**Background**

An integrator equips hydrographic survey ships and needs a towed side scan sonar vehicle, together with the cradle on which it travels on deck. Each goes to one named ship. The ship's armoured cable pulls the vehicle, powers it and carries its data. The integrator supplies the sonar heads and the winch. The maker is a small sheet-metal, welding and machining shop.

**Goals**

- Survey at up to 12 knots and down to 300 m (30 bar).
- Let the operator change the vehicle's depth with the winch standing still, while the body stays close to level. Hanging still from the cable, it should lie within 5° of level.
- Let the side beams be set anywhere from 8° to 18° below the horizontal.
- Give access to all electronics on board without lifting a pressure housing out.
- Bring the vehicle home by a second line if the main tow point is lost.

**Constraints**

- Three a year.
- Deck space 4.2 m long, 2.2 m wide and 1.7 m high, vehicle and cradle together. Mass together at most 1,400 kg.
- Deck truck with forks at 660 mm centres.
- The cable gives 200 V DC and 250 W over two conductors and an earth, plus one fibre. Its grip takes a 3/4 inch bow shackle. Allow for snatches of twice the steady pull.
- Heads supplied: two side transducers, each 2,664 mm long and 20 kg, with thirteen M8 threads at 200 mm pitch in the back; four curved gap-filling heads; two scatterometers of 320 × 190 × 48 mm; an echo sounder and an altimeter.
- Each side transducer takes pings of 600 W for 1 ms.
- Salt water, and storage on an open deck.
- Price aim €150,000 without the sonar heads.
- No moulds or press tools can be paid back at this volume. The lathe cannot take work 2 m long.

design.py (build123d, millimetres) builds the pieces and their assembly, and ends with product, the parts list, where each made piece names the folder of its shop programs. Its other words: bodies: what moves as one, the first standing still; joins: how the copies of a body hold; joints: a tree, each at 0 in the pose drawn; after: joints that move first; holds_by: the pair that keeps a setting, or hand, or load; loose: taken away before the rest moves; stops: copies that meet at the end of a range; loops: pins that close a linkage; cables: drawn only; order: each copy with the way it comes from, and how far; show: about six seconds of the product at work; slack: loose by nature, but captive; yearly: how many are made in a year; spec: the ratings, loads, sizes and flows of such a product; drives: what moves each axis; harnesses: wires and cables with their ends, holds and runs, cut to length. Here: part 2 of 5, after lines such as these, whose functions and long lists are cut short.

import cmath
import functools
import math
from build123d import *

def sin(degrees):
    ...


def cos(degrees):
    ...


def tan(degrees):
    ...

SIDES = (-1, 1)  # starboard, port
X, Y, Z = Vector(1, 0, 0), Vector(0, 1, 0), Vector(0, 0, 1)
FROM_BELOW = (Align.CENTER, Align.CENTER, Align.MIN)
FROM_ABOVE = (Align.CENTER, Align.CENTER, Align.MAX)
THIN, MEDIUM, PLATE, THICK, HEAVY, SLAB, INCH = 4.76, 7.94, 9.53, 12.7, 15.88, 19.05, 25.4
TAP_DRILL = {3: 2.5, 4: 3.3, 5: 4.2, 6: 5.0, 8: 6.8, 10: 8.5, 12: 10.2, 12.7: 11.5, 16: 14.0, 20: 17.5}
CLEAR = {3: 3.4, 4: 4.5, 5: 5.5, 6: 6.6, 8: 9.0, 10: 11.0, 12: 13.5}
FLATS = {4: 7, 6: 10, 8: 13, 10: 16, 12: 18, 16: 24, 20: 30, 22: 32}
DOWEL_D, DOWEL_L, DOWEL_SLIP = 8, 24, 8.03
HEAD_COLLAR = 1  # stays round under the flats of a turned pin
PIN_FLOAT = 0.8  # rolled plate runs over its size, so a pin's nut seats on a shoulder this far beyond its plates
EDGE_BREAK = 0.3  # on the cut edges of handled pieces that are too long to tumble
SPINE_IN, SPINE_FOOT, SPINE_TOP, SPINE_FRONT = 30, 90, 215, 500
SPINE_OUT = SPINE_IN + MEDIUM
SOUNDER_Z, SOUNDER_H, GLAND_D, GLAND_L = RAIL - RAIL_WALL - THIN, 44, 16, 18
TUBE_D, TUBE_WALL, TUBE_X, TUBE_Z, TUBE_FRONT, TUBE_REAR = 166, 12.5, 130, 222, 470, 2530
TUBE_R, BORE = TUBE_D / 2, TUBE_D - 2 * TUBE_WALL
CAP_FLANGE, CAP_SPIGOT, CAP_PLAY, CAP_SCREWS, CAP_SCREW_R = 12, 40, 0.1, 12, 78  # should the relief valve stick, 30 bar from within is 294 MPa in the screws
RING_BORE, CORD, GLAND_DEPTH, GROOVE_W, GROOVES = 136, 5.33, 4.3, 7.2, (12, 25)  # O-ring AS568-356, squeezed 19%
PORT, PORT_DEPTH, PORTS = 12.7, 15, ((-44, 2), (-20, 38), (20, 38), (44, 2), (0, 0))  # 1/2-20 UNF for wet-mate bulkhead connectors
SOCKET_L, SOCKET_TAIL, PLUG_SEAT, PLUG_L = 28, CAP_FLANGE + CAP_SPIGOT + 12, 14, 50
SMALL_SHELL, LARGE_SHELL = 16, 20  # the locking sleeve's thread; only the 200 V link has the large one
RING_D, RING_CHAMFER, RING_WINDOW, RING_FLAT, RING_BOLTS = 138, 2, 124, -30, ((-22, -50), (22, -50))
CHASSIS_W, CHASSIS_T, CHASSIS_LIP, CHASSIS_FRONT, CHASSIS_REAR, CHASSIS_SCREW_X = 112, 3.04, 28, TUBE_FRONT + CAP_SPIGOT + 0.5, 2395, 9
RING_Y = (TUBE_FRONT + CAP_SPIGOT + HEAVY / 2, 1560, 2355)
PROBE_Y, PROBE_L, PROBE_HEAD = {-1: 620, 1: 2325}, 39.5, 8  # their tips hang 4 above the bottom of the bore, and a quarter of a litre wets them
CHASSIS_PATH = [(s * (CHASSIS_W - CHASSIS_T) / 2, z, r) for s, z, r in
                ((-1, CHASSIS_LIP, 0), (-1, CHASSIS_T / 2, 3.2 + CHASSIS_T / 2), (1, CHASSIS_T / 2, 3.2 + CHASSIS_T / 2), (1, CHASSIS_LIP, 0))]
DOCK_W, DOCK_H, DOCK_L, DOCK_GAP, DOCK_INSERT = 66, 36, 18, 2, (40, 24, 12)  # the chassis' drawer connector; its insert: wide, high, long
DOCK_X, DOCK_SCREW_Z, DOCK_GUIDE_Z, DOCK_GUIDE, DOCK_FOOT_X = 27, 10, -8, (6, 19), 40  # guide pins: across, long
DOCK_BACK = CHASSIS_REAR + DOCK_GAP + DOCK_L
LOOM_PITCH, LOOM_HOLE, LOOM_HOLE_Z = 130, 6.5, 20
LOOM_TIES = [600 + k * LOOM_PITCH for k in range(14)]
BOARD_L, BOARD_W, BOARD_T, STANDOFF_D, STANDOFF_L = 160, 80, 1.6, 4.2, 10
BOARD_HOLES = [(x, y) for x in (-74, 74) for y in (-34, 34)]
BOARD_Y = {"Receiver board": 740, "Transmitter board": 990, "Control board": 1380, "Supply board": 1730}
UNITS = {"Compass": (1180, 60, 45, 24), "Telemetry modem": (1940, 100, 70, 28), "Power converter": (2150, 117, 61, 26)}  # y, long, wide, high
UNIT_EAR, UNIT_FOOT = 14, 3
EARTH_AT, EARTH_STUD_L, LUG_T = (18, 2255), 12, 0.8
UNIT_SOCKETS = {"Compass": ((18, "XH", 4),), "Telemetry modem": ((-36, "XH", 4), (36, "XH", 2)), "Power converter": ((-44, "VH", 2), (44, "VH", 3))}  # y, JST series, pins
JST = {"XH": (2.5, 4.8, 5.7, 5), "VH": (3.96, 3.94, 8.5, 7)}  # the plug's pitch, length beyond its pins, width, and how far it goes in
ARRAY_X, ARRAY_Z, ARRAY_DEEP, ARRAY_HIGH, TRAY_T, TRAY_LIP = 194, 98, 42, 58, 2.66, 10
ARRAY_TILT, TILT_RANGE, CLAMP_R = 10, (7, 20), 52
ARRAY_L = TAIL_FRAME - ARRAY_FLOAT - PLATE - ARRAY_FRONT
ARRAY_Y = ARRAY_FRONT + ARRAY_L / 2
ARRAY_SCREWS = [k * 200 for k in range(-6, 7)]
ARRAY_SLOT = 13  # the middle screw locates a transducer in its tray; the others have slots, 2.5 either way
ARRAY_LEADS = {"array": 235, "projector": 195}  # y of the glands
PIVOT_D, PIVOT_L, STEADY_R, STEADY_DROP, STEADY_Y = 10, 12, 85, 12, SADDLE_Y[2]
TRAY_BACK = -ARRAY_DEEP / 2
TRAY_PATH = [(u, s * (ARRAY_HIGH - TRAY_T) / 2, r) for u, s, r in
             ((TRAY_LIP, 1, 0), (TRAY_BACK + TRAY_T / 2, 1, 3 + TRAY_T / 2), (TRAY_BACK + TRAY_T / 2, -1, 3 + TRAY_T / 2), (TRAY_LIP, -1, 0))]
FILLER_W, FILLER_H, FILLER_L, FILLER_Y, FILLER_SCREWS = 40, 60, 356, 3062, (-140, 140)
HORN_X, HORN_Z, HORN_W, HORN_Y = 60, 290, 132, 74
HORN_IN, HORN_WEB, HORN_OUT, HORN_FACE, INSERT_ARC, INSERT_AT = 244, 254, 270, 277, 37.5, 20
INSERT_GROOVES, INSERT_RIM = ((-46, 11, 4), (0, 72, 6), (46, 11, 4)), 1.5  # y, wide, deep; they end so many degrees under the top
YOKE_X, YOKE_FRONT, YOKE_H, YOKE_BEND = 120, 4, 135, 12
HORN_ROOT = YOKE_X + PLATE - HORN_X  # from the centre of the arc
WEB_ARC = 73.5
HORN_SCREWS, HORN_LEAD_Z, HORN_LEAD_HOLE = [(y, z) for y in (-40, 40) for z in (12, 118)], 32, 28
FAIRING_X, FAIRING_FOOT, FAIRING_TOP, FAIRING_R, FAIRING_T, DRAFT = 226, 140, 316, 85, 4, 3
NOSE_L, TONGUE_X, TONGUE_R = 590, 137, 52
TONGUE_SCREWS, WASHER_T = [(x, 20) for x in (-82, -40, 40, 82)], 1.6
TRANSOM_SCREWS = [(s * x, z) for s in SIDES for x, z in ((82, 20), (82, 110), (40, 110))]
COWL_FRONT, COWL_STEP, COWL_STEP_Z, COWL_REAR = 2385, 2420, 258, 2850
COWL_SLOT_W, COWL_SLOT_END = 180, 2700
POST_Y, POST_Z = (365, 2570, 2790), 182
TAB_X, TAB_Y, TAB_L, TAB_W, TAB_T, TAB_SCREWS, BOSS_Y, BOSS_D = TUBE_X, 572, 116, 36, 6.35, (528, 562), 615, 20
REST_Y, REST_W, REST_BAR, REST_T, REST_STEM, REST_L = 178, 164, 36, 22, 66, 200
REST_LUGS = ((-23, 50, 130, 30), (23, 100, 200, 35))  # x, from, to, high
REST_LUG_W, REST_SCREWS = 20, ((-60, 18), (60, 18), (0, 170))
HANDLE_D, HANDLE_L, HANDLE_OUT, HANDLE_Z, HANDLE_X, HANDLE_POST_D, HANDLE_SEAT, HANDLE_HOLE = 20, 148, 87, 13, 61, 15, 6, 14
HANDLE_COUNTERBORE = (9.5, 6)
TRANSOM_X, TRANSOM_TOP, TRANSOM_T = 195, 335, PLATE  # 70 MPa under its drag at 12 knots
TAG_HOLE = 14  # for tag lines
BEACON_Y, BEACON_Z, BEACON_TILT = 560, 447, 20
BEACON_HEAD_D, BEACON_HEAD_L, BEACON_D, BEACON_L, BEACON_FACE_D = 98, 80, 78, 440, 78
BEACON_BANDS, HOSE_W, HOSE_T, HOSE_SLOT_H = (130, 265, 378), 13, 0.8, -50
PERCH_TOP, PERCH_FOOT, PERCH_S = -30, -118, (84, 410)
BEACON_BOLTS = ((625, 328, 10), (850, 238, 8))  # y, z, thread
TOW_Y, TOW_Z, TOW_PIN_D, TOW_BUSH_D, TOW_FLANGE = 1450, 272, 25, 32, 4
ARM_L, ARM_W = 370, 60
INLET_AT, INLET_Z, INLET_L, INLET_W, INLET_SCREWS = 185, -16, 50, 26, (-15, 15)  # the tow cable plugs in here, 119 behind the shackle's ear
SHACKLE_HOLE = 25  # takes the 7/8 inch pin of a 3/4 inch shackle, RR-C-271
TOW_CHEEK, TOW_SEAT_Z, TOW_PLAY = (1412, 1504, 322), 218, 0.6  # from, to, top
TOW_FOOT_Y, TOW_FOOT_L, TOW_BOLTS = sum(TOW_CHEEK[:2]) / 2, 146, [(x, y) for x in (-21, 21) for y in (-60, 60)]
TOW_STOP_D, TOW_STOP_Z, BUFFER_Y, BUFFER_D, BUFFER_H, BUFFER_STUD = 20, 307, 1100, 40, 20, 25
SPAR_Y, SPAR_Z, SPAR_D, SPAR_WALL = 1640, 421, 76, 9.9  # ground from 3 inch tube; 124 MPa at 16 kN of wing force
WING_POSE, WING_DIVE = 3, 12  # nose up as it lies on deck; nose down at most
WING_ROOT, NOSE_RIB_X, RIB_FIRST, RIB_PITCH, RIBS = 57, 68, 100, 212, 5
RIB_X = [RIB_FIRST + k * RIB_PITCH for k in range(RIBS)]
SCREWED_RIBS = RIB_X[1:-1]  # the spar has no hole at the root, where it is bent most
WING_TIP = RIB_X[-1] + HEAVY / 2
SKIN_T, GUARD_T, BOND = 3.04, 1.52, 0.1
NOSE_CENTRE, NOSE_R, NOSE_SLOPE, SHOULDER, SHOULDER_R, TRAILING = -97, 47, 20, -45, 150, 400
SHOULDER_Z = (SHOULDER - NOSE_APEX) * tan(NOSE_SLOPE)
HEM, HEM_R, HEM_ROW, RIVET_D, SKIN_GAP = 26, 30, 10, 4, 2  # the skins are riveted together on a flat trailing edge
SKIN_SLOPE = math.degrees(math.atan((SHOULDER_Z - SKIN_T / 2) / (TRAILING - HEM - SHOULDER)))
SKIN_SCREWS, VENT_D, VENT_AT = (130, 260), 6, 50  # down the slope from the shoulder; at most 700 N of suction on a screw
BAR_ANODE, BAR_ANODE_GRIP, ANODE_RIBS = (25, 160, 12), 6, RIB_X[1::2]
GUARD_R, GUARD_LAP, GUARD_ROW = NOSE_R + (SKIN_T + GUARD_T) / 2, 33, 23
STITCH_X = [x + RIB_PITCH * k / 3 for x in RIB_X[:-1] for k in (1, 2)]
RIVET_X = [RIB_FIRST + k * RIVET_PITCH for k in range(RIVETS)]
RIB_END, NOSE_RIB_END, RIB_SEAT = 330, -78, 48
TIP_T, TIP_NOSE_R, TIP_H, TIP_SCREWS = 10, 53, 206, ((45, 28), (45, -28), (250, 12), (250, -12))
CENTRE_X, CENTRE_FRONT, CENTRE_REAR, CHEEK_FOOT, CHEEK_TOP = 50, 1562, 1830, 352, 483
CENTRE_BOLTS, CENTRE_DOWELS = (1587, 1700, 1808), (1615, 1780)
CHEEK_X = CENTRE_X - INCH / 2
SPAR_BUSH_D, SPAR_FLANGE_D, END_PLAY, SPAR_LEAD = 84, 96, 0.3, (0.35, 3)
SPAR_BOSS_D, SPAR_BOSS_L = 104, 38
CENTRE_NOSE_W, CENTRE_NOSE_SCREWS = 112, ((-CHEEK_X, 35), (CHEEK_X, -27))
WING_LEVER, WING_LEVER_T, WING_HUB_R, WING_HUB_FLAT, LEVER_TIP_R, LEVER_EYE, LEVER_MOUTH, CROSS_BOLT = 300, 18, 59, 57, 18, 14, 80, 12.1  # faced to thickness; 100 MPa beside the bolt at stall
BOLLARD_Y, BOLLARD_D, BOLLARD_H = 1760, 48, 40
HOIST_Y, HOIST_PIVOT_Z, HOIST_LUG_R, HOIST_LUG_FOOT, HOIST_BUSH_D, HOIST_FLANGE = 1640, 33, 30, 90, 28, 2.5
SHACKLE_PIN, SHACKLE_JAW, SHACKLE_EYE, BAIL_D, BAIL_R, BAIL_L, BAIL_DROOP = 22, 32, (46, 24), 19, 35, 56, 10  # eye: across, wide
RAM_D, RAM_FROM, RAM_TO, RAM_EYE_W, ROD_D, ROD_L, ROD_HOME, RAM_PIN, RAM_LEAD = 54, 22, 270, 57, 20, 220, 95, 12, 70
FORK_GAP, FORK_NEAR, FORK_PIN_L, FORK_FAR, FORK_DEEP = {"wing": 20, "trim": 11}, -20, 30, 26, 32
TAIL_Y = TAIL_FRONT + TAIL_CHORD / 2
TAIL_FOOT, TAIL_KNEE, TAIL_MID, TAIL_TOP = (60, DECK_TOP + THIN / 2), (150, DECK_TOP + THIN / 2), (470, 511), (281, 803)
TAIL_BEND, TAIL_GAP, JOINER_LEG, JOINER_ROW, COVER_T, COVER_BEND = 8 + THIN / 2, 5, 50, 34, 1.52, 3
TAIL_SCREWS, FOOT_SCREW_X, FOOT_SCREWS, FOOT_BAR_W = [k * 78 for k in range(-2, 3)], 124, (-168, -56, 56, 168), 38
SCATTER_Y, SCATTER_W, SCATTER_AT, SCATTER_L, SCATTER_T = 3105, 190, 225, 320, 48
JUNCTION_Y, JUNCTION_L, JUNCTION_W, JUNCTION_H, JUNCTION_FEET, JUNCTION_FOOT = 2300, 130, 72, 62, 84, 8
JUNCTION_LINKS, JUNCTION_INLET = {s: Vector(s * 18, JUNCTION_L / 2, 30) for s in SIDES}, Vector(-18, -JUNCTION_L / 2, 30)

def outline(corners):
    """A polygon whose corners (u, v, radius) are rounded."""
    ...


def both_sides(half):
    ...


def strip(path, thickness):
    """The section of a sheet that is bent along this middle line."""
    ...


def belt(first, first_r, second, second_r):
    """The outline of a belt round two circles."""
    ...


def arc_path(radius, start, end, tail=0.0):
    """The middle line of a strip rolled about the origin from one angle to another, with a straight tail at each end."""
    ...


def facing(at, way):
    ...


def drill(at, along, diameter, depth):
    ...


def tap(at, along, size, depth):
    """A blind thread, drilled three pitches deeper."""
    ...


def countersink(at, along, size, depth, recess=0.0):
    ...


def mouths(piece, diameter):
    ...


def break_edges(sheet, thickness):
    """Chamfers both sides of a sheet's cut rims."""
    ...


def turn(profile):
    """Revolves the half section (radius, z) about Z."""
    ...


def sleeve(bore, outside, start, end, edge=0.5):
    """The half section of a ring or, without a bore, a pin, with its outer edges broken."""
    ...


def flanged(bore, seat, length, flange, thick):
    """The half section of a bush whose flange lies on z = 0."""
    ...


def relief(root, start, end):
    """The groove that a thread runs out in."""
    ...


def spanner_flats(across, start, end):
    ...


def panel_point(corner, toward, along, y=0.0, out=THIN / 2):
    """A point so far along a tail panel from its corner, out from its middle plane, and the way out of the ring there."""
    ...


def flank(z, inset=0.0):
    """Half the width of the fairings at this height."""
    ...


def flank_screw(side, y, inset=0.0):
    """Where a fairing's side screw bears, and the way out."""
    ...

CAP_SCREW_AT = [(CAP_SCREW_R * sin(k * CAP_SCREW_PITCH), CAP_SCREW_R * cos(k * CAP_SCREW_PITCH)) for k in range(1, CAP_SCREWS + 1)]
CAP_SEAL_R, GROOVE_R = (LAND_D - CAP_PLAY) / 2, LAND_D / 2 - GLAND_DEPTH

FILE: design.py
CAP = [(0, -CAP_SPIGOT), (CAP_SEAL_R - 1, -CAP_SPIGOT), (CAP_SEAL_R, 3 - CAP_SPIGOT), (CAP_SEAL_R, 0), (TUBE_R, 0), (TUBE_R, CAP_FLANGE - 0.5), (TUBE_R - 0.5, CAP_FLANGE), (0, CAP_FLANGE)]


def make_end_cap():
    """The middle port has the relief valve or the purge plug, and takes the puller."""
    with BuildPart() as cap:
        turn(CAP)
        with BuildSketch(Plane.XZ):
            with Locations(*[(GROOVE_R, -z) for z in GROOVES]):
                Rectangle(2 * GLAND_DEPTH, GROOVE_W, align=(Align.MIN, Align.MAX))
        revolve(axis=Axis.Z, mode=Mode.SUBTRACT)
        for x, y in PORTS:
            drill((x, y, CAP_FLANGE), -Z, PORT, PORT_DEPTH)
            drill((x, y, CAP_FLANGE), -Z, TAP_DRILL[PORT], CAP_FLANGE + CAP_SPIGOT)
        for x, y in CAP_SCREW_AT:
            drill((x, y, CAP_FLANGE), -Z, CLEAR[5], CAP_FLANGE)
        for x, y in RING_BOLTS:
            tap((x, y, -CAP_SPIGOT), Z, 6, 12)
    return cap.part


def make_o_ring():
    with BuildPart() as ring:
        Torus((RING_BORE + CORD) / 2, CORD / 2)
    return ring.part


def make_bulkhead_connector(shell=SMALL_SHELL):
    """Seals on the cap's face with its own O-ring; its potted tail carries the leads through the cap."""
    with BuildPart() as connector:
        with BuildSketch():
            RegularPolygon((shell + 3) / 2, 6, major_radius=False)
        extrude(amount=PLUG_SEAT)
        Cylinder(shell / 2, SOCKET_L, align=FROM_BELOW)
        Cylinder(PORT / 2, PORT, align=FROM_ABOVE)
        Cylinder(5, SOCKET_TAIL, align=FROM_ABOVE)
    return connector.part


def make_cable_plug(shell=SMALL_SHELL):
    bore = shell / 2
    with BuildPart() as plug:
        turn([(bore, 0), (bore + 3, 0), (bore + 3, 26), (bore, 29), (6, PLUG_L), (0, PLUG_L), (0, SOCKET_L - PLUG_SEAT), (bore, SOCKET_L - PLUG_SEAT)])
    return plug.part


def make_purge_plug():
    with BuildPart() as plug:
        with BuildSketch():
            RegularPolygon(19 / 2, 6, major_radius=False)
        extrude(amount=9)
        Cylinder(PORT / 2, PORT, align=FROM_ABOVE)
    return plug.part


def make_relief_valve():
    """Lets out what a leak has trapped, as the vehicle comes up."""
    with BuildPart() as valve:
        add(make_purge_plug())
        turn(sleeve(0, 17, 0, 20, 1))
    return valve.part


def make_dock_plug():
    """Stands on the chassis' end, with its face on y = 0. Its guide pins find the socket before the contacts meet."""
    (wide, high, long), (guide_d, guide_l) = DOCK_INSERT, DOCK_GUIDE
    floor, behind = RING_FLAT + CHASSIS_T, (Align.CENTER, Align.MAX, Align.MIN)
    with BuildPart() as plug:
        with Locations((0, 0, floor)):
            Box(DOCK_W, DOCK_L, DOCK_H / 2 - floor, align=behind)
            Box(2 * DOCK_FOOT_X + 10, DOCK_L, UNIT_FOOT, align=behind)
        Box(wide, 2 * long, high)
        for s in SIDES:
            with Locations(facing((s * DOCK_X, guide_l - guide_d, DOCK_GUIDE_Z), Y)):
                Cylinder(guide_d / 2, guide_l, align=FROM_ABOVE)
                Cone(guide_d / 2, 0.5, guide_d, align=FROM_BELOW)
            drill((s * DOCK_FOOT_X, -DOCK_L / 2, floor), Z, CLEAR[3], UNIT_FOOT)
    return plug.part


def make_dock_socket():
    """Its back lies on y = 0; its insert floats 2 each way."""
    wide, high, long = DOCK_INSERT
    with BuildPart() as socket:
        Box(DOCK_W, DOCK_L, DOCK_H, align=(Align.CENTER, Align.MAX, Align.CENTER))
        with Locations((0, -DOCK_L)):
            Box(wide + 0.2, 2 * long, high + 0.2, mode=Mode.SUBTRACT)
        for s in SIDES:
            drill((s * DOCK_X, 0, DOCK_GUIDE_Z), -Y, DOCK_GUIDE[0] + 0.2, DOCK_L)
            drill((s * DOCK_X, 0, DOCK_SCREW_Z), -Y, 4, 10)
    return socket.part


DOCK_BEND, DOCK_FOOT = 3.2 + CHASSIS_T / 2, TUBE_REAR - CAP_SPIGOT - DOCK_BACK - CHASSIS_T / 2
DOCK_PATH = [(CHASSIS_T / 2, DOCK_H / 2 + 2), (CHASSIS_T / 2, RING_FLAT, DOCK_BEND), (DOCK_FOOT, RING_FLAT, DOCK_BEND), (DOCK_FOOT, RING_BOLTS[0][1] - 8)]


def make_dock_bracket():
    """Holds the socket ahead of the aft cap."""
    with BuildPart() as bracket:
        with BuildSketch(Plane.YZ):
            add(strip(DOCK_PATH, CHASSIS_T))
        extrude(amount=DOCK_W / 2 + 2, both=True)
        with BuildSketch(Plane.XZ):
            RectangleRounded(*DOCK_INSERT[:2], 2)
            with Locations(*both_sides([(DOCK_X, DOCK_SCREW_Z)])):
                Circle(CLEAR[4] / 2)
            with Locations(*RING_BOLTS):
                Circle(CLEAR[6] / 2)
        extrude(amount=-DOCK_FOOT - CHASSIS_T, mode=Mode.SUBTRACT)
    return bracket.part


def make_guide_ring():
    """Centres the chassis; the fore one is screwed to the cap, and leads the heat into it."""
    with BuildPart() as ring:
        with BuildSketch(Plane.XZ):
            Circle(RING_WINDOW / 2)
            with Locations((0, RING_FLAT)):
                Rectangle(RING_D, RING_D, align=(Align.CENTER, Align.MAX), mode=Mode.SUBTRACT)
        window = extrude(amount=HEAVY, both=True, mode=Mode.PRIVATE)
        Cylinder(RING_D / 2, HEAVY, rotation=(90, 0, 0))
        chamfer(ring.edges().filter_by(GeomType.CIRCLE), RING_CHAMFER)
        add(window, mode=Mode.SUBTRACT)
        for x, z in RING_BOLTS:
            drill((x, -HEAVY / 2, z), Y, CLEAR[6], HEAVY)
        for s in SIDES:
            tap((s * CHASSIS_SCREW_X, 0, RING_FLAT), -Z, 4, 10)
            drill((s * CHASSIS_SCREW_X, 0, 0), Z, 8, RING_D)  # the way in for tap and driver
    return ring.part


def standoff_places():
    return [(across, y + along) for y in BOARD_Y.values() for along, across in BOARD_HOLES]


def unit_screws(name):
    y, long, wide, _ = UNITS[name]
    return [(s * (wide / 2 - 7), y + s * (long + UNIT_EAR) / 2) for s in SIDES]


DOCK_FEET = both_sides([(DOCK_FOOT_X, CHASSIS_REAR - DOCK_L / 2)])


def make_chassis():
    with BuildPart() as chassis:
        with BuildSketch(Plane.XZ):
            add(strip(CHASSIS_PATH, CHASSIS_T))
        extrude(amount=CHASSIS_FRONT - CHASSIS_REAR)
        with BuildSketch(Plane((0, -CHASSIS_FRONT, 0))):
            with Locations(*standoff_places()):
                Circle(STANDOFF_D / 2)
            with Locations(*[(s * CHASSIS_SCREW_X, y) for s in SIDES for y in RING_Y]):
                Circle(CLEAR[4] / 2)
            with Locations(*[at for name in UNITS for at in unit_screws(name)], *DOCK_FEET):
                Circle(3 / 2)
            with Locations(EARTH_AT):
                Circle(4 / 2)
            with Locations(*[(0, y) for y in PROBE_Y.values()]):
                Circle(5 / 2)
        extrude(amount=CHASSIS_T, mode=Mode.SUBTRACT)
        for y in LOOM_TIES:
            drill((CHASSIS_W / 2, y - CHASSIS_FRONT, LOOM_HOLE_Z), -X, LOOM_HOLE, CHASSIS_W)
    return chassis.part


def make_board():
    with BuildPart() as board:
        with BuildSketch():
            Rectangle(BOARD_L, BOARD_W)
            with Locations(*BOARD_HOLES):
                Circle(3.2 / 2, mode=Mode.SUBTRACT)
        extrude(amount=BOARD_T)
    return board.part


def make_unit(name):
    """A boxed module with two mounting ears, and its sockets on top."""
    y, long, wide, high = UNITS[name]
    with BuildPart() as unit:
        Box(wide, long, high, align=FROM_BELOW)
        fillet(unit.edges().filter_by(Axis.Z), 3)
        Box(wide, long + 2 * UNIT_EAR, UNIT_FOOT, align=FROM_BELOW)
        for sx, sy in unit_screws(name):
            drill((sx, sy - y, 0), Z, CLEAR[3], UNIT_FOOT)
        for at, series, pins in UNIT_SOCKETS[name]:
            pitch, ends, across, deep = JST[series]
            with Locations((0, at, high)):
                for grow, mode in ((2, Mode.ADD), (0.4, Mode.SUBTRACT)):
                    Box((pins - 1) * pitch + ends + grow, across + grow, deep, align=FROM_BELOW, mode=mode)
    return unit.part


def make_standoff():
    with BuildPart() as standoff:
        Cylinder(STANDOFF_D / 2, STANDOFF_L, align=FROM_BELOW)
        drill((0, 0, 0), Z, 3, STANDOFF_L)
    return standoff.part


def make_earth_stud():
    with BuildPart() as stud:
        Cylinder(4 / 2, EARTH_STUD_L, align=FROM_BELOW)
    return stud.part


def make_leak_probe():
    with BuildPart() as probe:
        with BuildSketch():
            RegularPolygon(8 / 2, 6, major_radius=False)
        extrude(amount=PROBE_HEAD)
        Cylinder(5 / 2, PROBE_HEAD, align=FROM_ABOVE)
        Cylinder(4 / 2, PROBE_L, align=FROM_ABOVE)
    return probe.part


def make_junction_box():
    with BuildPart() as box:
        Box(JUNCTION_W, JUNCTION_L, JUNCTION_H, align=FROM_BELOW)
        fillet(box.edges().filter_by(Axis.Z), 8)
        Box(36, 2 * JUNCTION_FEET + 28, JUNCTION_FOOT, align=FROM_BELOW)
        with Locations(*[facing(at, Y) for at in JUNCTION_LINKS.values()], facing(JUNCTION_INLET, -Y)):
            Cylinder(GLAND_D / 2, GLAND_L, align=FROM_BELOW)
        for s in SIDES:
            drill((0, s * JUNCTION_FEET, 0), Z, CLEAR[10], JUNCTION_FOOT)
    return box.part


# ---------------------------------------------------------------- Side arrays: +x is the way they look

def make_array_tray():
    with BuildPart() as tray:
        with BuildSketch(Plane.XZ):
            add(strip(TRAY_PATH, TRAY_T))
        extrude(amount=ARRAY_L / 2, both=True)
        break_edges(tray, TRAY_T)
        with BuildSketch(Plane.YZ.offset(TRAY_BACK)):
            Circle(CLEAR[8] / 2)
            with Locations(*[(y, 0) for y in ARRAY_SCREWS if y]):
                SlotOverall(ARRAY_SLOT, CLEAR[8])
        extrude(amount=TRAY_T, mode=Mode.SUBTRACT)
        for y in ARRAY_LEADS.values():
            drill((TRAY_BACK, y - ARRAY_Y, 0), X, GLAND_D + 8, TRAY_T)
    return tray.part


def make_array_quadrant():
    with BuildPart() as quadrant:
        with BuildSketch(Plane.XZ):
            RectangleRounded(ARRAY_DEEP, ARRAY_HIGH, 5)
            add(belt((0, 0), 20, (-CLAMP_R, 0), 13))
            with Locations((0, 0), (-CLAMP_R, 0)):
                Circle(8 / 2, mode=Mode.SUBTRACT)
        extrude(amount=PLATE / 2, both=True)
    return quadrant.part


def make_array_steady():
    """Its screw runs in an arc slot of the middle saddle, and keeps the array from bowing."""
    pin = (-STEADY_R * cos(STEADY_DROP), -STEADY_R * sin(STEADY_DROP))
    with BuildPart() as steady:
        with BuildSketch(Plane.XZ):
            add(belt((0, 0), 19, pin, 13))
            with Locations((TRAY_BACK, 0)):
                Rectangle(ARRAY_DEEP, ARRAY_HIGH, align=(Align.MIN, Align.CENTER), mode=Mode.SUBTRACT)
            with Locations(pin):
                Circle(8 / 2, mode=Mode.SUBTRACT)
        extrude(amount=PLATE / 2, both=True)
    return steady.part


def make_side_transducer():
    back, half = TRAY_BACK + TRAY_T, ARRAY_HIGH / 2 - TRAY_T - 0.5
    with BuildPart() as transducer:
        with BuildSketch(Plane.XZ):
            add(outline([(back, -half, 4), (ARRAY_DEEP / 2, -half, 6), (ARRAY_DEEP / 2, half, 6), (back, half, 4)]))
        extrude(amount=ARRAY_L / 2 - 6, both=True)
        with Locations(*[facing((back, y - ARRAY_Y, 0), -X) for y in ARRAY_LEADS.values()]):
            Cylinder(GLAND_D / 2, GLAND_L, align=FROM_BELOW)
        for y in ARRAY_SCREWS:
            drill((back, y, 0), X, 8, 12)
    return transducer.part


def make_rail_filler():
    with BuildPart() as filler:
        Box(FILLER_W, FILLER_L, FILLER_H)
        for y in FILLER_SCREWS:
            tap((0, y, FILLER_H / 2), -Z, 8, 24)
    return filler.part


# ---------------------------------------------------------------- Curved arrays, about the centre of their arc

def horn_sector(inner, outer, root=HORN_ROOT, tip=THIN):
    with BuildSketch(Plane.XZ) as sector:
        Circle(outer)
        Circle(inner, mode=Mode.SUBTRACT)
        with Locations((root, -tip)):
            Rectangle(outer, outer, align=(Align.MIN, Align.MAX), mode=Mode.INTERSECT)
    return sector.sketch


def make_horn_cheek():
    with BuildPart() as cheek:
        extrude(horn_sector(HORN_IN, HORN_OUT), PLATE / 2, both=True)
    return cheek.part


WEB_TAIL = 5
WEB_END = math.degrees(WEB_TAIL / HORN_WEB)
WEB_PATH = arc_path(HORN_WEB + THIN / 2, WEB_END - WEB_ARC, -WEB_END - math.degrees((THIN + 0.3) / HORN_WEB), WEB_TAIL)


def make_horn_web():
    with BuildPart() as web:
        with BuildSketch(Plane.XZ):
            add(strip(WEB_PATH, THIN))
        extrude(amount=HORN_W / 2 - PLATE, both=True)
    return web.part


def make_horn_flange():
    with BuildPart() as flange:
        with BuildSketch(Plane.YZ):
            with Locations((0, YOKE_H / 2)):
                RectangleRounded(HORN_W, YOKE_H, 6)
            with Locations(*HORN_SCREWS):
                Circle(CLEAR[8] / 2, mode=Mode.SUBTRACT)
            with Locations((0, HORN_LEAD_Z)):
                Circle(HORN_LEAD_HOLE / 2, mode=Mode.SUBTRACT)
        extrude(amount=PLATE)
    return flange.part


def make_horn_tip():
    with BuildPart() as tip:
        with BuildSketch():
            RectangleRounded(HORN_OUT - HORN_IN, HORN_W, 3)
        extrude(amount=THIN)
    return tip.part


def make_horn_insert():
    """The ribbed yellow cover in the upper half of the channel."""
    half = HORN_W / 2 - PLATE - 0.3
    with BuildPart() as insert:
        with BuildSketch(Plane.XY.rotated((0, -INSERT_ARC / 2, 0))):
            with Locations((HORN_IN, 0)):
                Rectangle(HORN_WEB - HORN_IN - BOND, 2 * half, align=(Align.MIN, Align.CENTER))
        revolve(axis=Axis.Y, revolution_arc=INSERT_ARC)
        with BuildSketch(Plane.XY.rotated((0, INSERT_RIM - INSERT_ARC / 2, 0))):
            for y, wide, deep in INSERT_GROOVES:
                with Locations((HORN_IN + deep / 2, y)):
                    Trapezoid(wide, deep, 45, rotation=-90)
        revolve(axis=Axis.Y, revolution_arc=INSERT_ARC, mode=Mode.SUBTRACT)
    return insert.part


def make_curved_transducer():
    with BuildPart() as transducer:
        extrude(horn_sector(HORN_OUT + BOND, HORN_FACE, HORN_ROOT + 0.5, 0), HORN_W / 2, both=True)
        extrude(horn_sector(HORN_WEB + THIN + BOND, HORN_OUT + 1, HORN_ROOT + 0.5, THIN + 0.5), HORN_W / 2 - PLATE - 7, both=True)  # clear of the weld beads
    return transducer.part


# ---------------------------------------------------------------- Fairings

def nose_form(inset, foot=0.0, back=NOSE_L + 2 * FAIRING_R):
    """The closed shape of the nose, inset from its outside, as it is formed before trimming."""
    with BuildPart() as form:
        with BuildSketch(Plane.XZ.offset(-inset)):
            add(outline(both_sides([(flank(z, inset), z) for z in (foot, FAIRING_TOP - inset)])))
        extrude(amount=-back)
        split(bisect_by=Plane((0, back - inset, 0), z_dir=(0, cos(2 * DRAFT), sin(2 * DRAFT))), keep=Keep.BOTTOM)
        fillet([edge for edge in form.edges() if edge.center().Z > foot + 1], FAIRING_R - inset)
    return form.part


NOSE_CUT = [(TONGUE_X, -20), (TONGUE_X, FAIRING_FOOT - (FAIRING_X - TONGUE_X) * tan(DRAFT), TONGUE_R), (FAIRING_X + 30, FAIRING_FOOT + 30 * tan(DRAFT)), (FAIRING_X + 30, -20)]


def make_nose_fairing():
    under = FAIRING_TOP - FAIRING_T
    with BuildPart() as nose:
        add(nose_form(0))
        add(nose_form(FAIRING_T), mode=Mode.SUBTRACT)
        split(bisect_by=Plane.XZ.offset(-NOSE_L))
        with BuildSketch(Plane.XZ):
            for s in SIDES:
                add(outline([(s * x, *rest) for x, *rest in NOSE_CUT]))
        extrude(amount=NOSE_L, both=True, mode=Mode.SUBTRACT)
        for x, z in TONGUE_SCREWS:
            drill((x, 0, z), Y, CLEAR[6], FAIRING_T)
        for x, y in REST_SCREWS:
            drill((x, REST_Y + y, under), Z, CLEAR[6], FAIRING_T)
        for s in SIDES:
            drill((s * HANDLE_X, 0, HANDLE_Z), Y, HANDLE_POST_D + 2, FAIRING_T)
            at, out = flank_screw(s, POST_Y[0])
            drill(at, -out, CLEAR[5], FAIRING_T + 1)
            for y in TAB_SCREWS:
                drill((s * TAB_X, y, under - 1), Z, CLEAR[5], FAIRING_T + 1)
    return nose.part


def make_nose_tab():
    with BuildPart() as tab:
        with BuildSketch():
            add(outline(both_sides([(TAB_W / 2, -TAB_L / 2, 5), (TAB_W / 2, 10, 20), (12, 22, 20), (12, TAB_L / 2, 8)])))
            with Locations(*[(0, y - TAB_Y) for y in TAB_SCREWS]):
                Circle(5 / 2, mode=Mode.SUBTRACT)
            with Locations((0, BOSS_Y - TAB_Y)):
                Circle(CLEAR[6] / 2, mode=Mode.SUBTRACT)
        extrude(amount=TAB_T)
    return tab.part


BOSS_H = FAIRING_TOP - TUBE_Z - TUBE_R


def make_tab_boss():
    with BuildPart() as boss:
        Cylinder(BOSS_D / 2, BOSS_H, align=FROM_BELOW)
        drill((0, 0, 0), Z, 6, BOSS_H)
    return boss.part


def make_cable_rest():
    """The tow cable's termination lies between its lugs on deck."""
    with BuildPart() as rest:
        with BuildSketch():
            add(outline(both_sides([(REST_W / 2, 0, 2), (REST_W / 2, REST_BAR, 2), (REST_STEM / 2, REST_BAR, 9), (REST_STEM / 2, REST_L)])))
        extrude(amount=REST_T)
        for x, start, end, high in REST_LUGS:
            with Locations((x, (start + end) / 2)):
                Box(REST_LUG_W, end - start, high, align=FROM_BELOW)
        for x, y in REST_SCREWS:
            tap((x, y, 0), Z, 6, 14)
    return rest.part


def make_handle_bar():
    with BuildPart() as bar:
        turn(sleeve(0, HANDLE_D, -HANDLE_L / 2, HANDLE_L / 2, 1))
        for s in SIDES:
            drill((0, -HANDLE_D / 2, s * HANDLE_X), Y, CLEAR[5], HANDLE_D)
            drill((0, -HANDLE_D / 2, s * HANDLE_X), Y, *HANDLE_COUNTERBORE)
            drill((0, HANDLE_SEAT, s * HANDLE_X), Y, HANDLE_POST_D + 0.5, HANDLE_D)
    return bar.part


HANDLE_POST_L = YOKE_FRONT + HANDLE_OUT - HANDLE_SEAT
SPIGOT_D = HANDLE_HOLE - 0.1
HANDLE_POST = [*sleeve(0, SPIGOT_D, -2 * MEDIUM, 0)[:3], (SPIGOT_D / 2, 0), (HANDLE_POST_D / 2, 0), *sleeve(0, HANDLE_POST_D, 0, HANDLE_POST_L)[3:]]


def make_handle_post():
    """Passes the yoke and is welded behind it; the nose slides on over it."""
    with BuildPart() as post:
        turn(HANDLE_POST)
        tap((0, 0, HANDLE_POST_L), -Z, 5, 12)
    return post.part


COWL_PATH = both_sides([(flank(FAIRING_FOOT, FAIRING_T / 2), FAIRING_FOOT),
                        (flank(FAIRING_TOP - FAIRING_T / 2, FAIRING_T / 2), FAIRING_TOP - FAIRING_T / 2, FAIRING_R - FAIRING_T / 2)])


def make_rear_fairing():
    with BuildPart() as cowl:
        with BuildSketch(Plane.XZ):
            add(strip(COWL_PATH, FAIRING_T))
        extrude(amount=COWL_FRONT - COWL_REAR)
        corner_z = FAIRING_TOP - FAIRING_R
        corner_x, reach = flank(corner_z, FAIRING_R), 2 * FAIRING_R
        step = math.degrees(math.asin((COWL_STEP_Z - corner_z) / FAIRING_R))
        with BuildSketch(Plane.XZ):
            add(outline(both_sides([(corner_x + reach * cos(step), 0), (corner_x + reach * cos(step), corner_z + reach * sin(step)), (corner_x, corner_z)])))
        extrude(amount=COWL_FRONT - COWL_STEP, mode=Mode.SUBTRACT)
        with BuildSketch(Plane.XY.offset(FAIRING_TOP)):
            SlotOverall(2 * (COWL_SLOT_END - COWL_FRONT), COWL_SLOT_W, rotation=90)
        extrude(amount=-FAIRING_T, mode=Mode.SUBTRACT)
        for s in SIDES:
            for y in POST_Y[1:]:
                at, out = flank_screw(s, y - COWL_FRONT)
                drill(at, -out, CLEAR[5], FAIRING_T + 1)
    return cowl.part


def make_transom():
    with BuildPart() as transom:
        with BuildSketch(Plane.XZ):
            add(outline(both_sides([(YOKE_X, 2, 6), (YOKE_X, FAIRING_FOOT, 40), (TRANSOM_X, FAIRING_FOOT, 10), (TRANSOM_X, TRANSOM_TOP, 10)])))
            with Locations(*TRANSOM_SCREWS):
                Circle(CLEAR[6] / 2, mode=Mode.SUBTRACT)
            with Locations(*[(x, TRANSOM_TOP - 22) for x in (30 - TRANSOM_X, 0, TRANSOM_X - 30)]):
                Circle(TAG_HOLE / 2, mode=Mode.SUBTRACT)
        extrude(amount=-TRANSOM_T)
        break_edges(transom, TRANSOM_T)
        chamfer(mouths(transom, TAG_HOLE), EDGE_BREAK)
    return transom.part


# ---------------------------------------------------------------- Beacon: its face is at the origin, its body along +y

BEACON = Pos(0, BEACON_Y, BEACON_Z) * Rot(-BEACON_TILT, 0, 0)

def make_beacon():
    head, body = BEACON_HEAD_D / 2, BEACON_D / 2
    with BuildPart() as beacon:
        with BuildSketch():
            add(outline([(0, 6), (BEACON_FACE_D / 2, 6), (BEACON_FACE_D / 2, 0), (head, 0, 5), (head, BEACON_HEAD_L, 6), (body, BEACON_HEAD_L + 10),
                         (body, BEACON_L, 4), (0, BEACON_L)]))
        revolve(axis=Axis.Y)
    return beacon.part


def make_beacon_face():
    with BuildPart() as face:
        with BuildSketch():
            add(outline([(0, -2), (BEACON_FACE_D / 2, -2, 1.5), (BEACON_FACE_D / 2, 6), (0, 6)]))
        revolve(axis=Axis.Y)
    return face.part


def make_beacon_saddle():
    start, end = PERCH_S
    with BuildPart() as saddle:
        with BuildSketch(Plane.YZ):
            add(outline([(start + 14, PERCH_TOP), (start, PERCH_TOP - 35, 10), (start, PERCH_FOOT, 15), (end - 35, PERCH_FOOT, 15), (end, PERCH_TOP - 40, 15), (end, PERCH_TOP)]))
            with Locations(*[(s, HOSE_SLOT_H - 5) for s in BEACON_BANDS]):
                SlotCenterToCenter(HOSE_W + 2, 10, mode=Mode.SUBTRACT)
        extrude(amount=SPINE_IN, both=True)
        drill((0, 0, 0), Y, BEACON_D, BEACON_L)
        for y, z, size in BEACON_BOLTS:
            for s in SIDES:
                tap((BEACON.inverse() * Pos(s * SPINE_IN, y, z)).position, -s * X, size, 24.5)
    return saddle.part


def make_hose_clamp():
    with BuildPart() as clamp:
        for grow, mode in ((HOSE_T, Mode.ADD), (0, Mode.SUBTRACT)):
            with BuildSketch(Plane.XZ):
                for s in SIDES:
                    add(belt((0, 0), BEACON_D / 2 + grow, (s * SPINE_IN, HOSE_SLOT_H + 1), 1.1 + grow))
                Rectangle(2 * SPINE_IN, grow - HOSE_SLOT_H, align=(Align.CENTER, Align.MAX))
            extrude(amount=HOSE_W / 2, both=True, mode=mode)
        with Locations(facing((0, 0, BEACON_D / 2 + 5.3), X)):
            Cylinder(5, 20)
            Cylinder(3.5, 18, align=FROM_BELOW)
    return clamp.part


# ---------------------------------------------------------------- Tow arm, about its pin

CHEEK_IN = INCH / 2 + TOW_FLANGE + TOW_PLAY
CHEEK_OUT = CHEEK_IN + MEDIUM


def tow_plate(wide, thick, hole):
    with BuildPart() as plate:
        with BuildSketch():
            RectangleRounded(wide, TOW_FOOT_L, 3)
            with Locations(*TOW_BOLTS):
                Circle(hole / 2, mode=Mode.SUBTRACT)
        extrude(amount=thick)
    return plate.part


def make_tow_seat():
    return tow_plate(2 * SPINE_IN, HEAVY, 10)


def make_tow_foot():
    """Bolted down from above: foot, cheeks, pin and arm lift out as one between the housings."""
    return tow_plate(2 * SPINE_OUT, THICK, CLEAR[10])


def make_tow_cheek():
    front, rear, foot, top = TOW_CHEEK[0] - TOW_Y, TOW_CHEEK[1] - TOW_Y, TOW_SEAT_Z + THICK - TOW_Z, TOW_CHEEK[2] - TOW_Z
    with BuildPart() as cheek:
        with BuildSketch(Plane.YZ):
            add(outline([(front, foot), (rear, foot), (rear, top, 6), (front, top, 10)]))
            Circle(TOW_PIN_D / 2, mode=Mode.SUBTRACT)
        extrude(amount=MEDIUM / 2, both=True)
    return cheek.part


def make_tow_stop():
    with BuildPart() as stop:
        Cylinder(TOW_STOP_D / 2, 2 * CHEEK_IN)
    return stop.part


def make_tow_arm():
    with BuildPart() as arm:
        with BuildSketch(Plane.YZ):
            with Locations((-ARM_L / 2, 0)):
                SlotCenterToCenter(ARM_L, ARM_W)
            Circle(TOW_BUSH_D / 2, mode=Mode.SUBTRACT)
            with Locations((-ARM_L, 0)):
                Circle(SHACKLE_HOLE / 2, mode=Mode.SUBTRACT)
            with Locations(*[(y - INLET_AT, INLET_Z) for y in INLET_SCREWS]):
                Circle(6 / 2, mode=Mode.SUBTRACT)
        extrude(amount=INCH / 2, both=True)
    return arm.part


def make_tow_connector():
    """Its back lies on x = 0, and its capped mouth looks toward -y."""
    with BuildPart() as connector:
        Box(INLET_W, INLET_L, INLET_W, align=(Align.MAX, Align.CENTER, Align.CENTER))
        fillet(connector.edges().filter_by(Axis.Y), 4)
        for end, diameter in zip(SIDES, (22, GLAND_D)):
            with Locations(facing((-INLET_W / 2, end * INLET_L / 2, 0), end * Y)):
                Cylinder(diameter / 2, GLAND_L, align=FROM_BELOW)
        for y in INLET_SCREWS:
            drill((0, y, 0), -X, CLEAR[6], INLET_W)
    return connector.part


TOW_BUSH = flanged(TOW_PIN_D + 0.3, TOW_BUSH_D + 0.09, 12, 48, TOW_FLANGE)  # pressing, cold and water close the bore by 0.15; the cheeks trap the flanges
TOW_SHOULDER = CHEEK_OUT + PIN_FLOAT
TOW_PIN_END = TOW_SHOULDER + 26
TOW_PIN = [(0, -CHEEK_OUT - 8), (17, -CHEEK_OUT - 8), (18, -CHEEK_OUT - 7), (18, -CHEEK_OUT), (TOW_PIN_D / 2 - 0.025, -CHEEK_OUT), (TOW_PIN_D / 2 - 0.025, TOW_SHOULDER - 1),
           (TOW_PIN_D / 2 - 1, TOW_SHOULDER), (8, TOW_SHOULDER), (8, TOW_PIN_END - 1.5), (6.5, TOW_PIN_END), (0, TOW_PIN_END)]
TOW_RELIEF = (13, TOW_SHOULDER, TOW_SHOULDER + 4)


def make_tow_bush():
    with BuildPart() as bush:
        turn(TOW_BUSH)
    return bush.part


def make_tow_pin():
    with BuildPart() as pin:
        turn(TOW_PIN)
        relief(*TOW_RELIEF)
        spanner_flats(FLATS[20], TOW_PIN[0][1], -CHEEK_OUT - HEAD_COLLAR)
    return pin.part


def make_rubber_stop():
    with BuildPart() as stop:
        turn(sleeve(0, BUFFER_D, 0, BUFFER_H, 2))
        Cylinder(10 / 2, BUFFER_STUD, align=FROM_ABOVE)
    return stop.part


# ---------------------------------------------------------------- Wing, about its spar

def make_wing_seat():
    with BuildPart() as seat:
        with BuildSketch():
            with Locations((0, (CENTRE_FRONT + CENTRE_REAR) / 2 - SPAR_Y)):
                RectangleRounded(2 * CENTRE_X, CENTRE_REAR - CENTRE_FRONT, 3)
            with Locations((0, 8)):
                SlotOverall(140, WING_LEVER_T + 6, rotation=90, mode=Mode.SUBTRACT)
            with Locations(*[(s * CHEEK_X, y - SPAR_Y) for s in SIDES for y in CENTRE_BOLTS]):
                Circle(12 / 2, mode=Mode.SUBTRACT)
        extrude(amount=INCH)
        for s in SIDES:
            for y in CENTRE_DOWELS:
                drill((s * CHEEK_X, y - SPAR_Y, INCH), -Z, DOWEL_D, DOWEL_L / 2 + 2)
    return seat.part


def make_bearing_cheek(side=1):
    """Its boss reaches out into the wing's root, and spreads the bearing."""
    with BuildPart() as cheek:
        with BuildSketch(Plane.YZ):
            with Locations((CENTRE_FRONT - SPAR_Y, CHEEK_FOOT - SPAR_Z)):
                Rectangle(CENTRE_REAR - CENTRE_FRONT, CHEEK_TOP - CHEEK_FOOT, align=Align.MIN)
        extrude(amount=INCH / 2, both=True)
        with Locations(facing(side * X * INCH / 2, side * X)):
            Cylinder(SPAR_BOSS_D / 2, SPAR_BOSS_L, align=FROM_BELOW)
        drill(-side * X * INCH / 2, side * X, SPAR_BUSH_D, INCH + SPAR_BOSS_L)
        for y in CENTRE_BOLTS:
            drill((0, y - SPAR_Y, CHEEK_TOP - SPAR_Z), -Z, CLEAR[12], CHEEK_TOP - CHEEK_FOOT)
        for y in CENTRE_DOWELS:
            drill((0, y - SPAR_Y, CHEEK_FOOT - SPAR_Z), Z, DOWEL_SLIP, DOWEL_L / 2 + 2)
        for _, z in CENTRE_NOSE_SCREWS:
            tap((0, CENTRE_FRONT - SPAR_Y, z), Y, 6, 13)
    return cheek.part


def make_bearing_cheek_starboard():
    return make_bearing_cheek(-1)


def make_lifting_plate():
    with BuildPart() as plate:
        with BuildSketch():
            with Locations((0, (CENTRE_FRONT + CENTRE_REAR) / 2 - SPAR_Y)):
                RectangleRounded(2 * CENTRE_X, CENTRE_REAR - CENTRE_FRONT, 3)
            with Locations(*[(s * CHEEK_X, y - SPAR_Y) for s in SIDES for y in CENTRE_BOLTS]):
                Circle(CLEAR[12] / 2, mode=Mode.SUBTRACT)
            with Locations((0, BOLLARD_Y - SPAR_Y)):
                Circle(20 / 2, mode=Mode.SUBTRACT)
        extrude(amount=INCH)
    return plate.part


SPAR_BUSH = flanged(SPAR_D + 0.4, SPAR_BUSH_D + 0.09, INCH + SPAR_BOSS_L, SPAR_FLANGE_D, CENTRE_X - INCH - WING_LEVER_T / 2 - END_PLAY)  # the lever traps its flange


def make_spar_bush():
    with BuildPart() as bush:
        turn(SPAR_BUSH)
    return bush.part


SPAR_END = [(WING_TIP, SPAR_D / 2 - SPAR_LEAD[0]), (WING_TIP - SPAR_LEAD[1], SPAR_D / 2)]


def make_wing_spar():
    with BuildPart() as spar:
        with BuildSketch():
            add(outline(both_sides([(WING_TIP, SPAR_D / 2 - SPAR_WALL), *SPAR_END])))
        revolve(axis=Axis.X)
        for s in SIDES:
            for x in SCREWED_RIBS:
                drill((s * x, 0, 0), -Z, 8, SPAR_D)
            drill((0, 0, 0), s * Y, CROSS_BOLT, SPAR_D)
    return spar.part


def make_wing_lever():
    with BuildPart() as lever:
        with BuildSketch(Plane.YZ):
            add(belt((0, 0), WING_HUB_R, (0, -WING_LEVER), LEVER_TIP_R))
            Rectangle(2 * WING_HUB_FLAT, 4 * WING_LEVER, mode=Mode.INTERSECT)
            Circle(SPAR_D / 2 + 0.25, mode=Mode.SUBTRACT)
            with Locations((0, -WING_LEVER)):
                Circle(LEVER_EYE / 2, mode=Mode.SUBTRACT)
        extrude(amount=WING_LEVER_T / 2, both=True)
        with Locations(facing(X * WING_LEVER_T / 2, -X)):
            Cone(LEVER_MOUTH / 2, SPAR_D / 2, (LEVER_MOUTH - SPAR_D) / 2, align=FROM_BELOW, mode=Mode.SUBTRACT)  # leads the spar in
        for s in SIDES:
            drill((0, 0, 0), s * Y, CROSS_BOLT, WING_HUB_R)
    return lever.part


def make_plain_bush(bore, length):
    with BuildPart() as bush:
        Cylinder(bore / 2 + 1, length)
        Hole(bore / 2 + 0.03)
    return bush.part


def guard_point(side, along, radius=GUARD_R + GUARD_T / 2):
    """A point on the leading edge (side 0) or so far along its upper or lower flat, and the way out there."""
    if not side:
        return Vector(0, NOSE_CENTRE - radius, 0), -Y
    out = Vector(0, -sin(NOSE_SLOPE), side * cos(NOSE_SLOPE))
    return Y * NOSE_CENTRE + out * radius + Vector(0, cos(NOSE_SLOPE), side * sin(NOSE_SLOPE)) * along, out


def guard_screws():
    return [(at + X * x, out) for at, out in (guard_point(side, GUARD_ROW) for side in (-1, 0, 1)) for x in (NOSE_RIB_X, *RIB_X)]


def guard_stitches():
    return [(at + X * x, out) for at, out in (guard_point(side, GUARD_ROW) for side in SIDES) for x in STITCH_X]


GUARD_END = guard_point(1, GUARD_LAP, GUARD_R)[0]
GUARD_PATH = [(GUARD_END.Y, GUARD_END.Z), (NOSE_CENTRE - GUARD_R / sin(NOSE_SLOPE), 0, GUARD_R), (GUARD_END.Y, -GUARD_END.Z)]


def skin_path(side):
    """The middle line of the upper or the lower skin, from the trailing edge forward."""
    front = guard_point(side, SKIN_GAP, NOSE_R)[0]
    return [(TRAILING, side * SKIN_T / 2), (TRAILING - HEM, side * SKIN_T / 2, HEM_R), (SHOULDER, side * SHOULDER_Z, SHOULDER_R), (front.Y, front.Z)]


def skin_point(side, x, along, height=SKIN_T / 2):
    """A point so far down the upper or lower slope, out from the skin's middle, and the way out there."""
    out = Vector(0, sin(SKIN_SLOPE), side * cos(SKIN_SLOPE))
    return Vector(x, SHOULDER + along * cos(SKIN_SLOPE), side * (SHOULDER_Z - along * sin(SKIN_SLOPE))) + out * height, out


def wing_sheet(path, thickness, stitch):
    with BuildPart() as sheet:
        with BuildSketch(Plane.YZ.offset(WING_ROOT)):
            add(strip(path, thickness))
        extrude(amount=WING_TIP - WING_ROOT)
        break_edges(sheet, thickness)
        for at, out in guard_screws():
            drill(at + out, -out, CLEAR[4], 7)
        for at, out in guard_stitches():
            drill(at + out, -out, stitch, 7)
    return sheet.part


def make_wing_skin(side=1):
    """An open half shell, which its screws draw down on the ribs: the top of the port wing, and the underside of the starboard one."""
    with BuildPart() as skin:
        add(wing_sheet(skin_path(side), SKIN_T, 3))
        for x, along, diameter in (*[(x, along, CLEAR[4]) for x in RIB_X for along in SKIN_SCREWS], *[(x - HEAVY, VENT_AT, VENT_D) for x in RIB_X[1:]]):
            at, out = skin_point(side, x, along)
            drill(at, -out, diameter, SKIN_T)
        for x in RIVET_X:
            drill((x, TRAILING - HEM_ROW, 0), side * Z, RIVET_D + 0.1, SKIN_T)
    return skin.part


def make_wing_skin_starboard():
    return make_wing_skin(-1)


def make_leading_edge():
    return wing_sheet(GUARD_PATH, GUARD_T, CLEAR[3])


def rib_blank():
    """The rib's plate: its nose fills the leading edge, and behind that it steps down by the skin's thickness."""
    def half(side):
        apex = guard_point(side, 0, NOSE_R + SKIN_T / 2)[0], guard_point(side, 0, NOSE_R - SKIN_T / 2)[0]
        shoulder = skin_point(side, 0, SKIN_T / 2 * tan((NOSE_SLOPE + SKIN_SLOPE) / 2), -SKIN_T / 2)[0]
        end = skin_point(side, 0, RIB_END - SHOULDER, -SKIN_T / 2)[0]
        return [*[(p.Y, p.Z) for p in apex], (shoulder.Y, shoulder.Z, SHOULDER_R - SKIN_T / 2), (end.Y, end.Z)]

    radius = NOSE_R + SKIN_T / 2
    with BuildPart() as blank:
        with BuildSketch(Plane.YZ):
            add(outline([(NOSE_CENTRE - radius / sin(NOSE_SLOPE), 0, radius), *half(-1), *reversed(half(1))]))
        extrude(amount=HEAVY / 2, both=True)
        for side in (-1, 0, 1):
            at, out = guard_point(side, GUARD_ROW, radius - abs(side) * SKIN_T)
            tap(at, -out, 4, 10)
    return blank.part


def make_nose_rib():
    """Closes the leading edge at the root, ahead of the bearing's boss."""
    with BuildPart() as rib:
        add(rib_blank())
        split(bisect_by=Plane.XZ.offset(-NOSE_RIB_END))
    return rib.part


def make_wing_rib():
    with BuildPart() as rib:
        add(rib_blank())
        with BuildSketch(Plane.YZ):
            Circle(SPAR_D / 2 + 0.25)
            with Locations((0, -RIB_SEAT)):
                Rectangle(22, SPAR_D, align=(Align.CENTER, Align.MAX))
            for y, radius in ((-80, 26), (100, 28), (180, 16)):  # the wing floods and drains through these
                with Locations((y, 0)):
                    Circle(radius)
        extrude(amount=HEAVY / 2, both=True, mode=Mode.SUBTRACT)
        for y, z in TIP_SCREWS:
            drill((HEAVY / 2, y, z), -X, 6, HEAVY)
        drill((0, 0, 0), -Z, CLEAR[8], RIB_SEAT)
        for at, out in (skin_point(side, 0, along, -SKIN_T / 2) for side in SIDES for along in SKIN_SCREWS):
            tap(at, -out, 4, 10)
    return rib.part


def make_bar_anode():
    """The wing turns in plastic bushes, so it has zincs of its own; their screws bond them to the ribs."""
    wide, long, high = BAR_ANODE
    with BuildPart() as anode:
        with BuildSketch():
            SlotOverall(long, wide, rotation=90)
        extrude(amount=high, taper=15)
        for s in SIDES:
            y = s * (SKIN_SCREWS[1] - SKIN_SCREWS[0]) / 2
            drill((0, y, 0), Z, CLEAR[4], high)
            drill((0, y, BAR_ANODE_GRIP), Z, 10, high)
    return anode.part


def make_tip_plate():
    with BuildPart() as plate:
        with BuildSketch(Plane.YZ):
            apex = NOSE_CENTRE - TIP_NOSE_R / sin(NOSE_SLOPE)
            shoulder = (SHOULDER - 20, (SHOULDER - 20 - apex) * tan(NOSE_SLOPE))
            add(outline([(apex, 0, TIP_NOSE_R), (shoulder[0], -shoulder[1], SHOULDER_R), (TRAILING + 2, -TIP_H / 2, 5), (TRAILING + 2, TIP_H / 2, 5), (*shoulder, SHOULDER_R)]))
        extrude(amount=TIP_T)
        for y, z in TIP_SCREWS:
            countersink((TIP_T, y, z), -X, 6, TIP_T)
    return plate.part


CENTRE_NOSE_GRIP = 18.5


def make_centre_nose():
    """The fixed black piece of the leading edge, between the wing's halves."""
    radius, back = GUARD_R + GUARD_T / 2, CENTRE_FRONT - SPAR_Y
    apex = NOSE_CENTRE - radius / sin(NOSE_SLOPE)
    with BuildPart() as nose:
        with BuildSketch(Plane.YZ):
            add(outline([(apex, 0, radius), (0, apex * tan(NOSE_SLOPE)), (0, -apex * tan(NOSE_SLOPE))]), rotation=-WING_POSE)
            with Locations((back, 0)):
                Rectangle(300, 300, align=(Align.MIN, Align.CENTER), mode=Mode.SUBTRACT)
        extrude(amount=CENTRE_NOSE_W / 2, both=True)
        for x, z in CENTRE_NOSE_SCREWS:
            drill((x, back, z), -Y, CLEAR[6], CENTRE_NOSE_GRIP)
            drill((x, back - CENTRE_NOSE_GRIP, z), -Y, 13, 60)
    return nose.part


def make_tow_lug():
    """Welded right through to the lifting plate. It cannot swivel, so the cable's lead is never wound up."""
    with BuildPart() as lug:
        with BuildSketch(Plane.YZ):
            add(belt((0, -HOIST_PIVOT_Z), HOIST_LUG_FOOT / 2, (0, 0), HOIST_LUG_R))
            with Locations((0, -HOIST_PIVOT_Z)):
                Rectangle(2 * HOIST_LUG_FOOT, HOIST_LUG_FOOT, align=(Align.CENTER, Align.MAX), mode=Mode.SUBTRACT)
            Circle(HOIST_BUSH_D / 2, mode=Mode.SUBTRACT)
        extrude(amount=INCH / 2, both=True)
    return lug.part


LUG_BUSH = flanged(SHACKLE_PIN + 0.4, HOIST_BUSH_D + 0.09, 12.5, 44, HOIST_FLANGE)  # runs in water, at 32 MPa under the steady pull; the shackle's eyes trap the flanges


def make_lug_bush():
    with BuildPart() as bush:
        turn(LUG_BUSH)
    return bush.part


SHACKLE_W, SHACKLE_HEAD, SHACKLE_NUT, SPLIT_PIN = SHACKLE_JAW + 2 * SHACKLE_EYE[1], 10, 18, (4, 32)
SPLIT_PIN_AT = SHACKLE_W + SHACKLE_NUT + SPLIT_PIN[0]
SHACKLE_BOLT_L = SPLIT_PIN_AT + 10


def make_shackle_bow():
    """Its bolt lies along x, and its crown toward -y."""
    eye_x, leg_x = (SHACKLE_JAW + SHACKLE_EYE[1]) / 2, (SHACKLE_JAW + BAIL_D) / 2 + 1
    flare = math.degrees(math.asin((BAIL_R - leg_x) / BAIL_L))
    with BuildPart() as bow:
        with BuildLine() as middle:
            legs = [Line((s * leg_x * cos(flare), leg_x * sin(flare)), (s * BAIL_R * cos(flare), BAIL_R * sin(flare) - BAIL_L)) for s in SIDES]
            ThreePointArc(legs[0] @ 1, (0, -BAIL_L - BAIL_R), legs[1] @ 1)
        with BuildSketch(Plane(legs[0] @ 0, z_dir=legs[0] % 0)):
            Circle(BAIL_D / 2)
        sweep(path=middle.wire())
        with Locations(*[facing((s * eye_x, 0, 0), X) for s in SIDES]):
            Cylinder(SHACKLE_EYE[0] / 2, SHACKLE_EYE[1])
        drill((-SHACKLE_W / 2, 0, 0), X, SHACKLE_PIN + 0.5, SHACKLE_W)
    return bow.part


def make_shackle_bolt():
    with BuildPart() as bolt:
        with BuildSketch():
            RegularPolygon(FLATS[SHACKLE_PIN] / 2, 6, major_radius=False)
        extrude(amount=SHACKLE_HEAD)
        Cylinder(SHACKLE_PIN / 2, SHACKLE_BOLT_L, align=FROM_ABOVE)
        drill((-SHACKLE_PIN / 2, 0, -SPLIT_PIN_AT), X, SPLIT_PIN[0], SHACKLE_PIN)
    return bolt.part


def make_split_pin():
    across, long = SPLIT_PIN
    with BuildPart() as pin:
        Cylinder(across / 2, long, align=FROM_ABOVE)
        Cylinder(across / 2, 1, align=FROM_BELOW)
        with Locations(facing((0, 0, across), X)):
            Torus(0.7 * across, across / 4)
    return pin.part


BOLLARD = [(10.5, 0), (BOLLARD_D / 2, 0), (BOLLARD_D / 2, 12), (18, 18), (18, BOLLARD_H - 1), (17, BOLLARD_H), (10.5, BOLLARD_H)]


def make_bollard():
    """Takes a tag line at launch."""
    with BuildPart() as bollard:
        turn(BOLLARD)
    return bollard.part


def make_actuator():
    """Its fixed eye is at the origin, its rod comes out toward -y."""
    with BuildPart() as case:
        with BuildSketch():
            add(outline([(0, -RAM_FROM), (RAM_D / 2, -RAM_FROM, 4), (RAM_D / 2, 30 - RAM_TO), (18, 22 - RAM_TO), (18, -RAM_TO),
                         (ROD_D / 2 + 0.05, -RAM_TO), (ROD_D / 2 + 0.05, -ROD_HOME), (0, -ROD_HOME)]))
        revolve(axis=Axis.Y)
        with Locations(facing((0, 0, 0), X)):
            Cylinder(14, RAM_EYE_W)
        Box(30, RAM_FROM + 1, 24, align=(Align.CENTER, Align.MAX, Align.CENTER))
        with Locations((0, -RAM_LEAD, RAM_D / 2 + 6)):
            Box(GLAND_D + 2, 30, GLAND_D + 4)  # cable elbow
        drill((-SPINE_IN, 0, 0), X, RAM_PIN + 0.05, 2 * SPINE_IN)
    return case.part


def make_actuator_rod(name):
    """The pin of its fork is at the origin."""
    with BuildPart() as rod:
        with BuildSketch(Plane.YZ.offset(FORK_NEAR)):
            add(outline([(-14, -14, 12), (FORK_DEEP + 12, -14), (FORK_DEEP + 12, 14), (-14, 14, 12)]))
        extrude(amount=FORK_FAR - FORK_NEAR)
        with Locations(facing((0, FORK_DEEP, 0), Y)):
            Cylinder(ROD_D / 2, ROD_L - FORK_DEEP, align=FROM_BELOW)
        Box(FORK_GAP[name], 2 * FORK_DEEP, 40, mode=Mode.SUBTRACT)
        drill((FORK_NEAR, 0, 0), X, RAM_PIN, FORK_PIN_L)
        drill((0, 0, 0), X, 10, FORK_FAR)
    return rod.part


RAM_SHOULDER = SPINE_OUT + PIN_FLOAT
RAM_PIN_END = RAM_SHOULDER + 15
ACTUATOR_PIN = [(0, -SPINE_OUT - 5), (9.5, -SPINE_OUT - 5), (10, -SPINE_OUT - 4.5), (10, -SPINE_OUT), (RAM_PIN / 2 - 0.02, -SPINE_OUT), (RAM_PIN / 2 - 0.02, RAM_SHOULDER - 0.2),
                (RAM_PIN / 2 - 0.2, RAM_SHOULDER), (5, RAM_SHOULDER), (5, RAM_PIN_END - 1), (4, RAM_PIN_END), (0, RAM_PIN_END)]
ACTUATOR_RELIEF = (7.8, RAM_SHOULDER, RAM_SHOULDER + 3)


def make_actuator_pin():
    with BuildPart() as pin:
        turn(ACTUATOR_PIN)
        relief(*ACTUATOR_RELIEF)
        spanner_flats(FLATS[10], ACTUATOR_PIN[0][1], -SPINE_OUT - HEAD_COLLAR)
    return pin.part


# ---------------------------------------------------------------- Tail: the port half, about the middle of its chord

TAIL_CROWN = (0, TAIL_TOP[1])


def panel_row(corner, toward):
    return [panel_point(corner, toward, JOINER_ROW, y) for y in TAIL_SCREWS]


def section_point(corner, toward, along, out=0.0):
    at, _ = panel_point(corner, toward, along, out=out)
    return at.X, at.Z


def scatter_point(down, aft, out=THIN / 2):
    return panel_point(TAIL_MID, TAIL_KNEE, SCATTER_AT + down, SCATTER_Y - TAIL_Y + aft, out)


LOWER_PANEL_PATH = [TAIL_FOOT, (*TAIL_KNEE, TAIL_BEND), section_point(TAIL_MID, TAIL_KNEE, TAIL_GAP)]
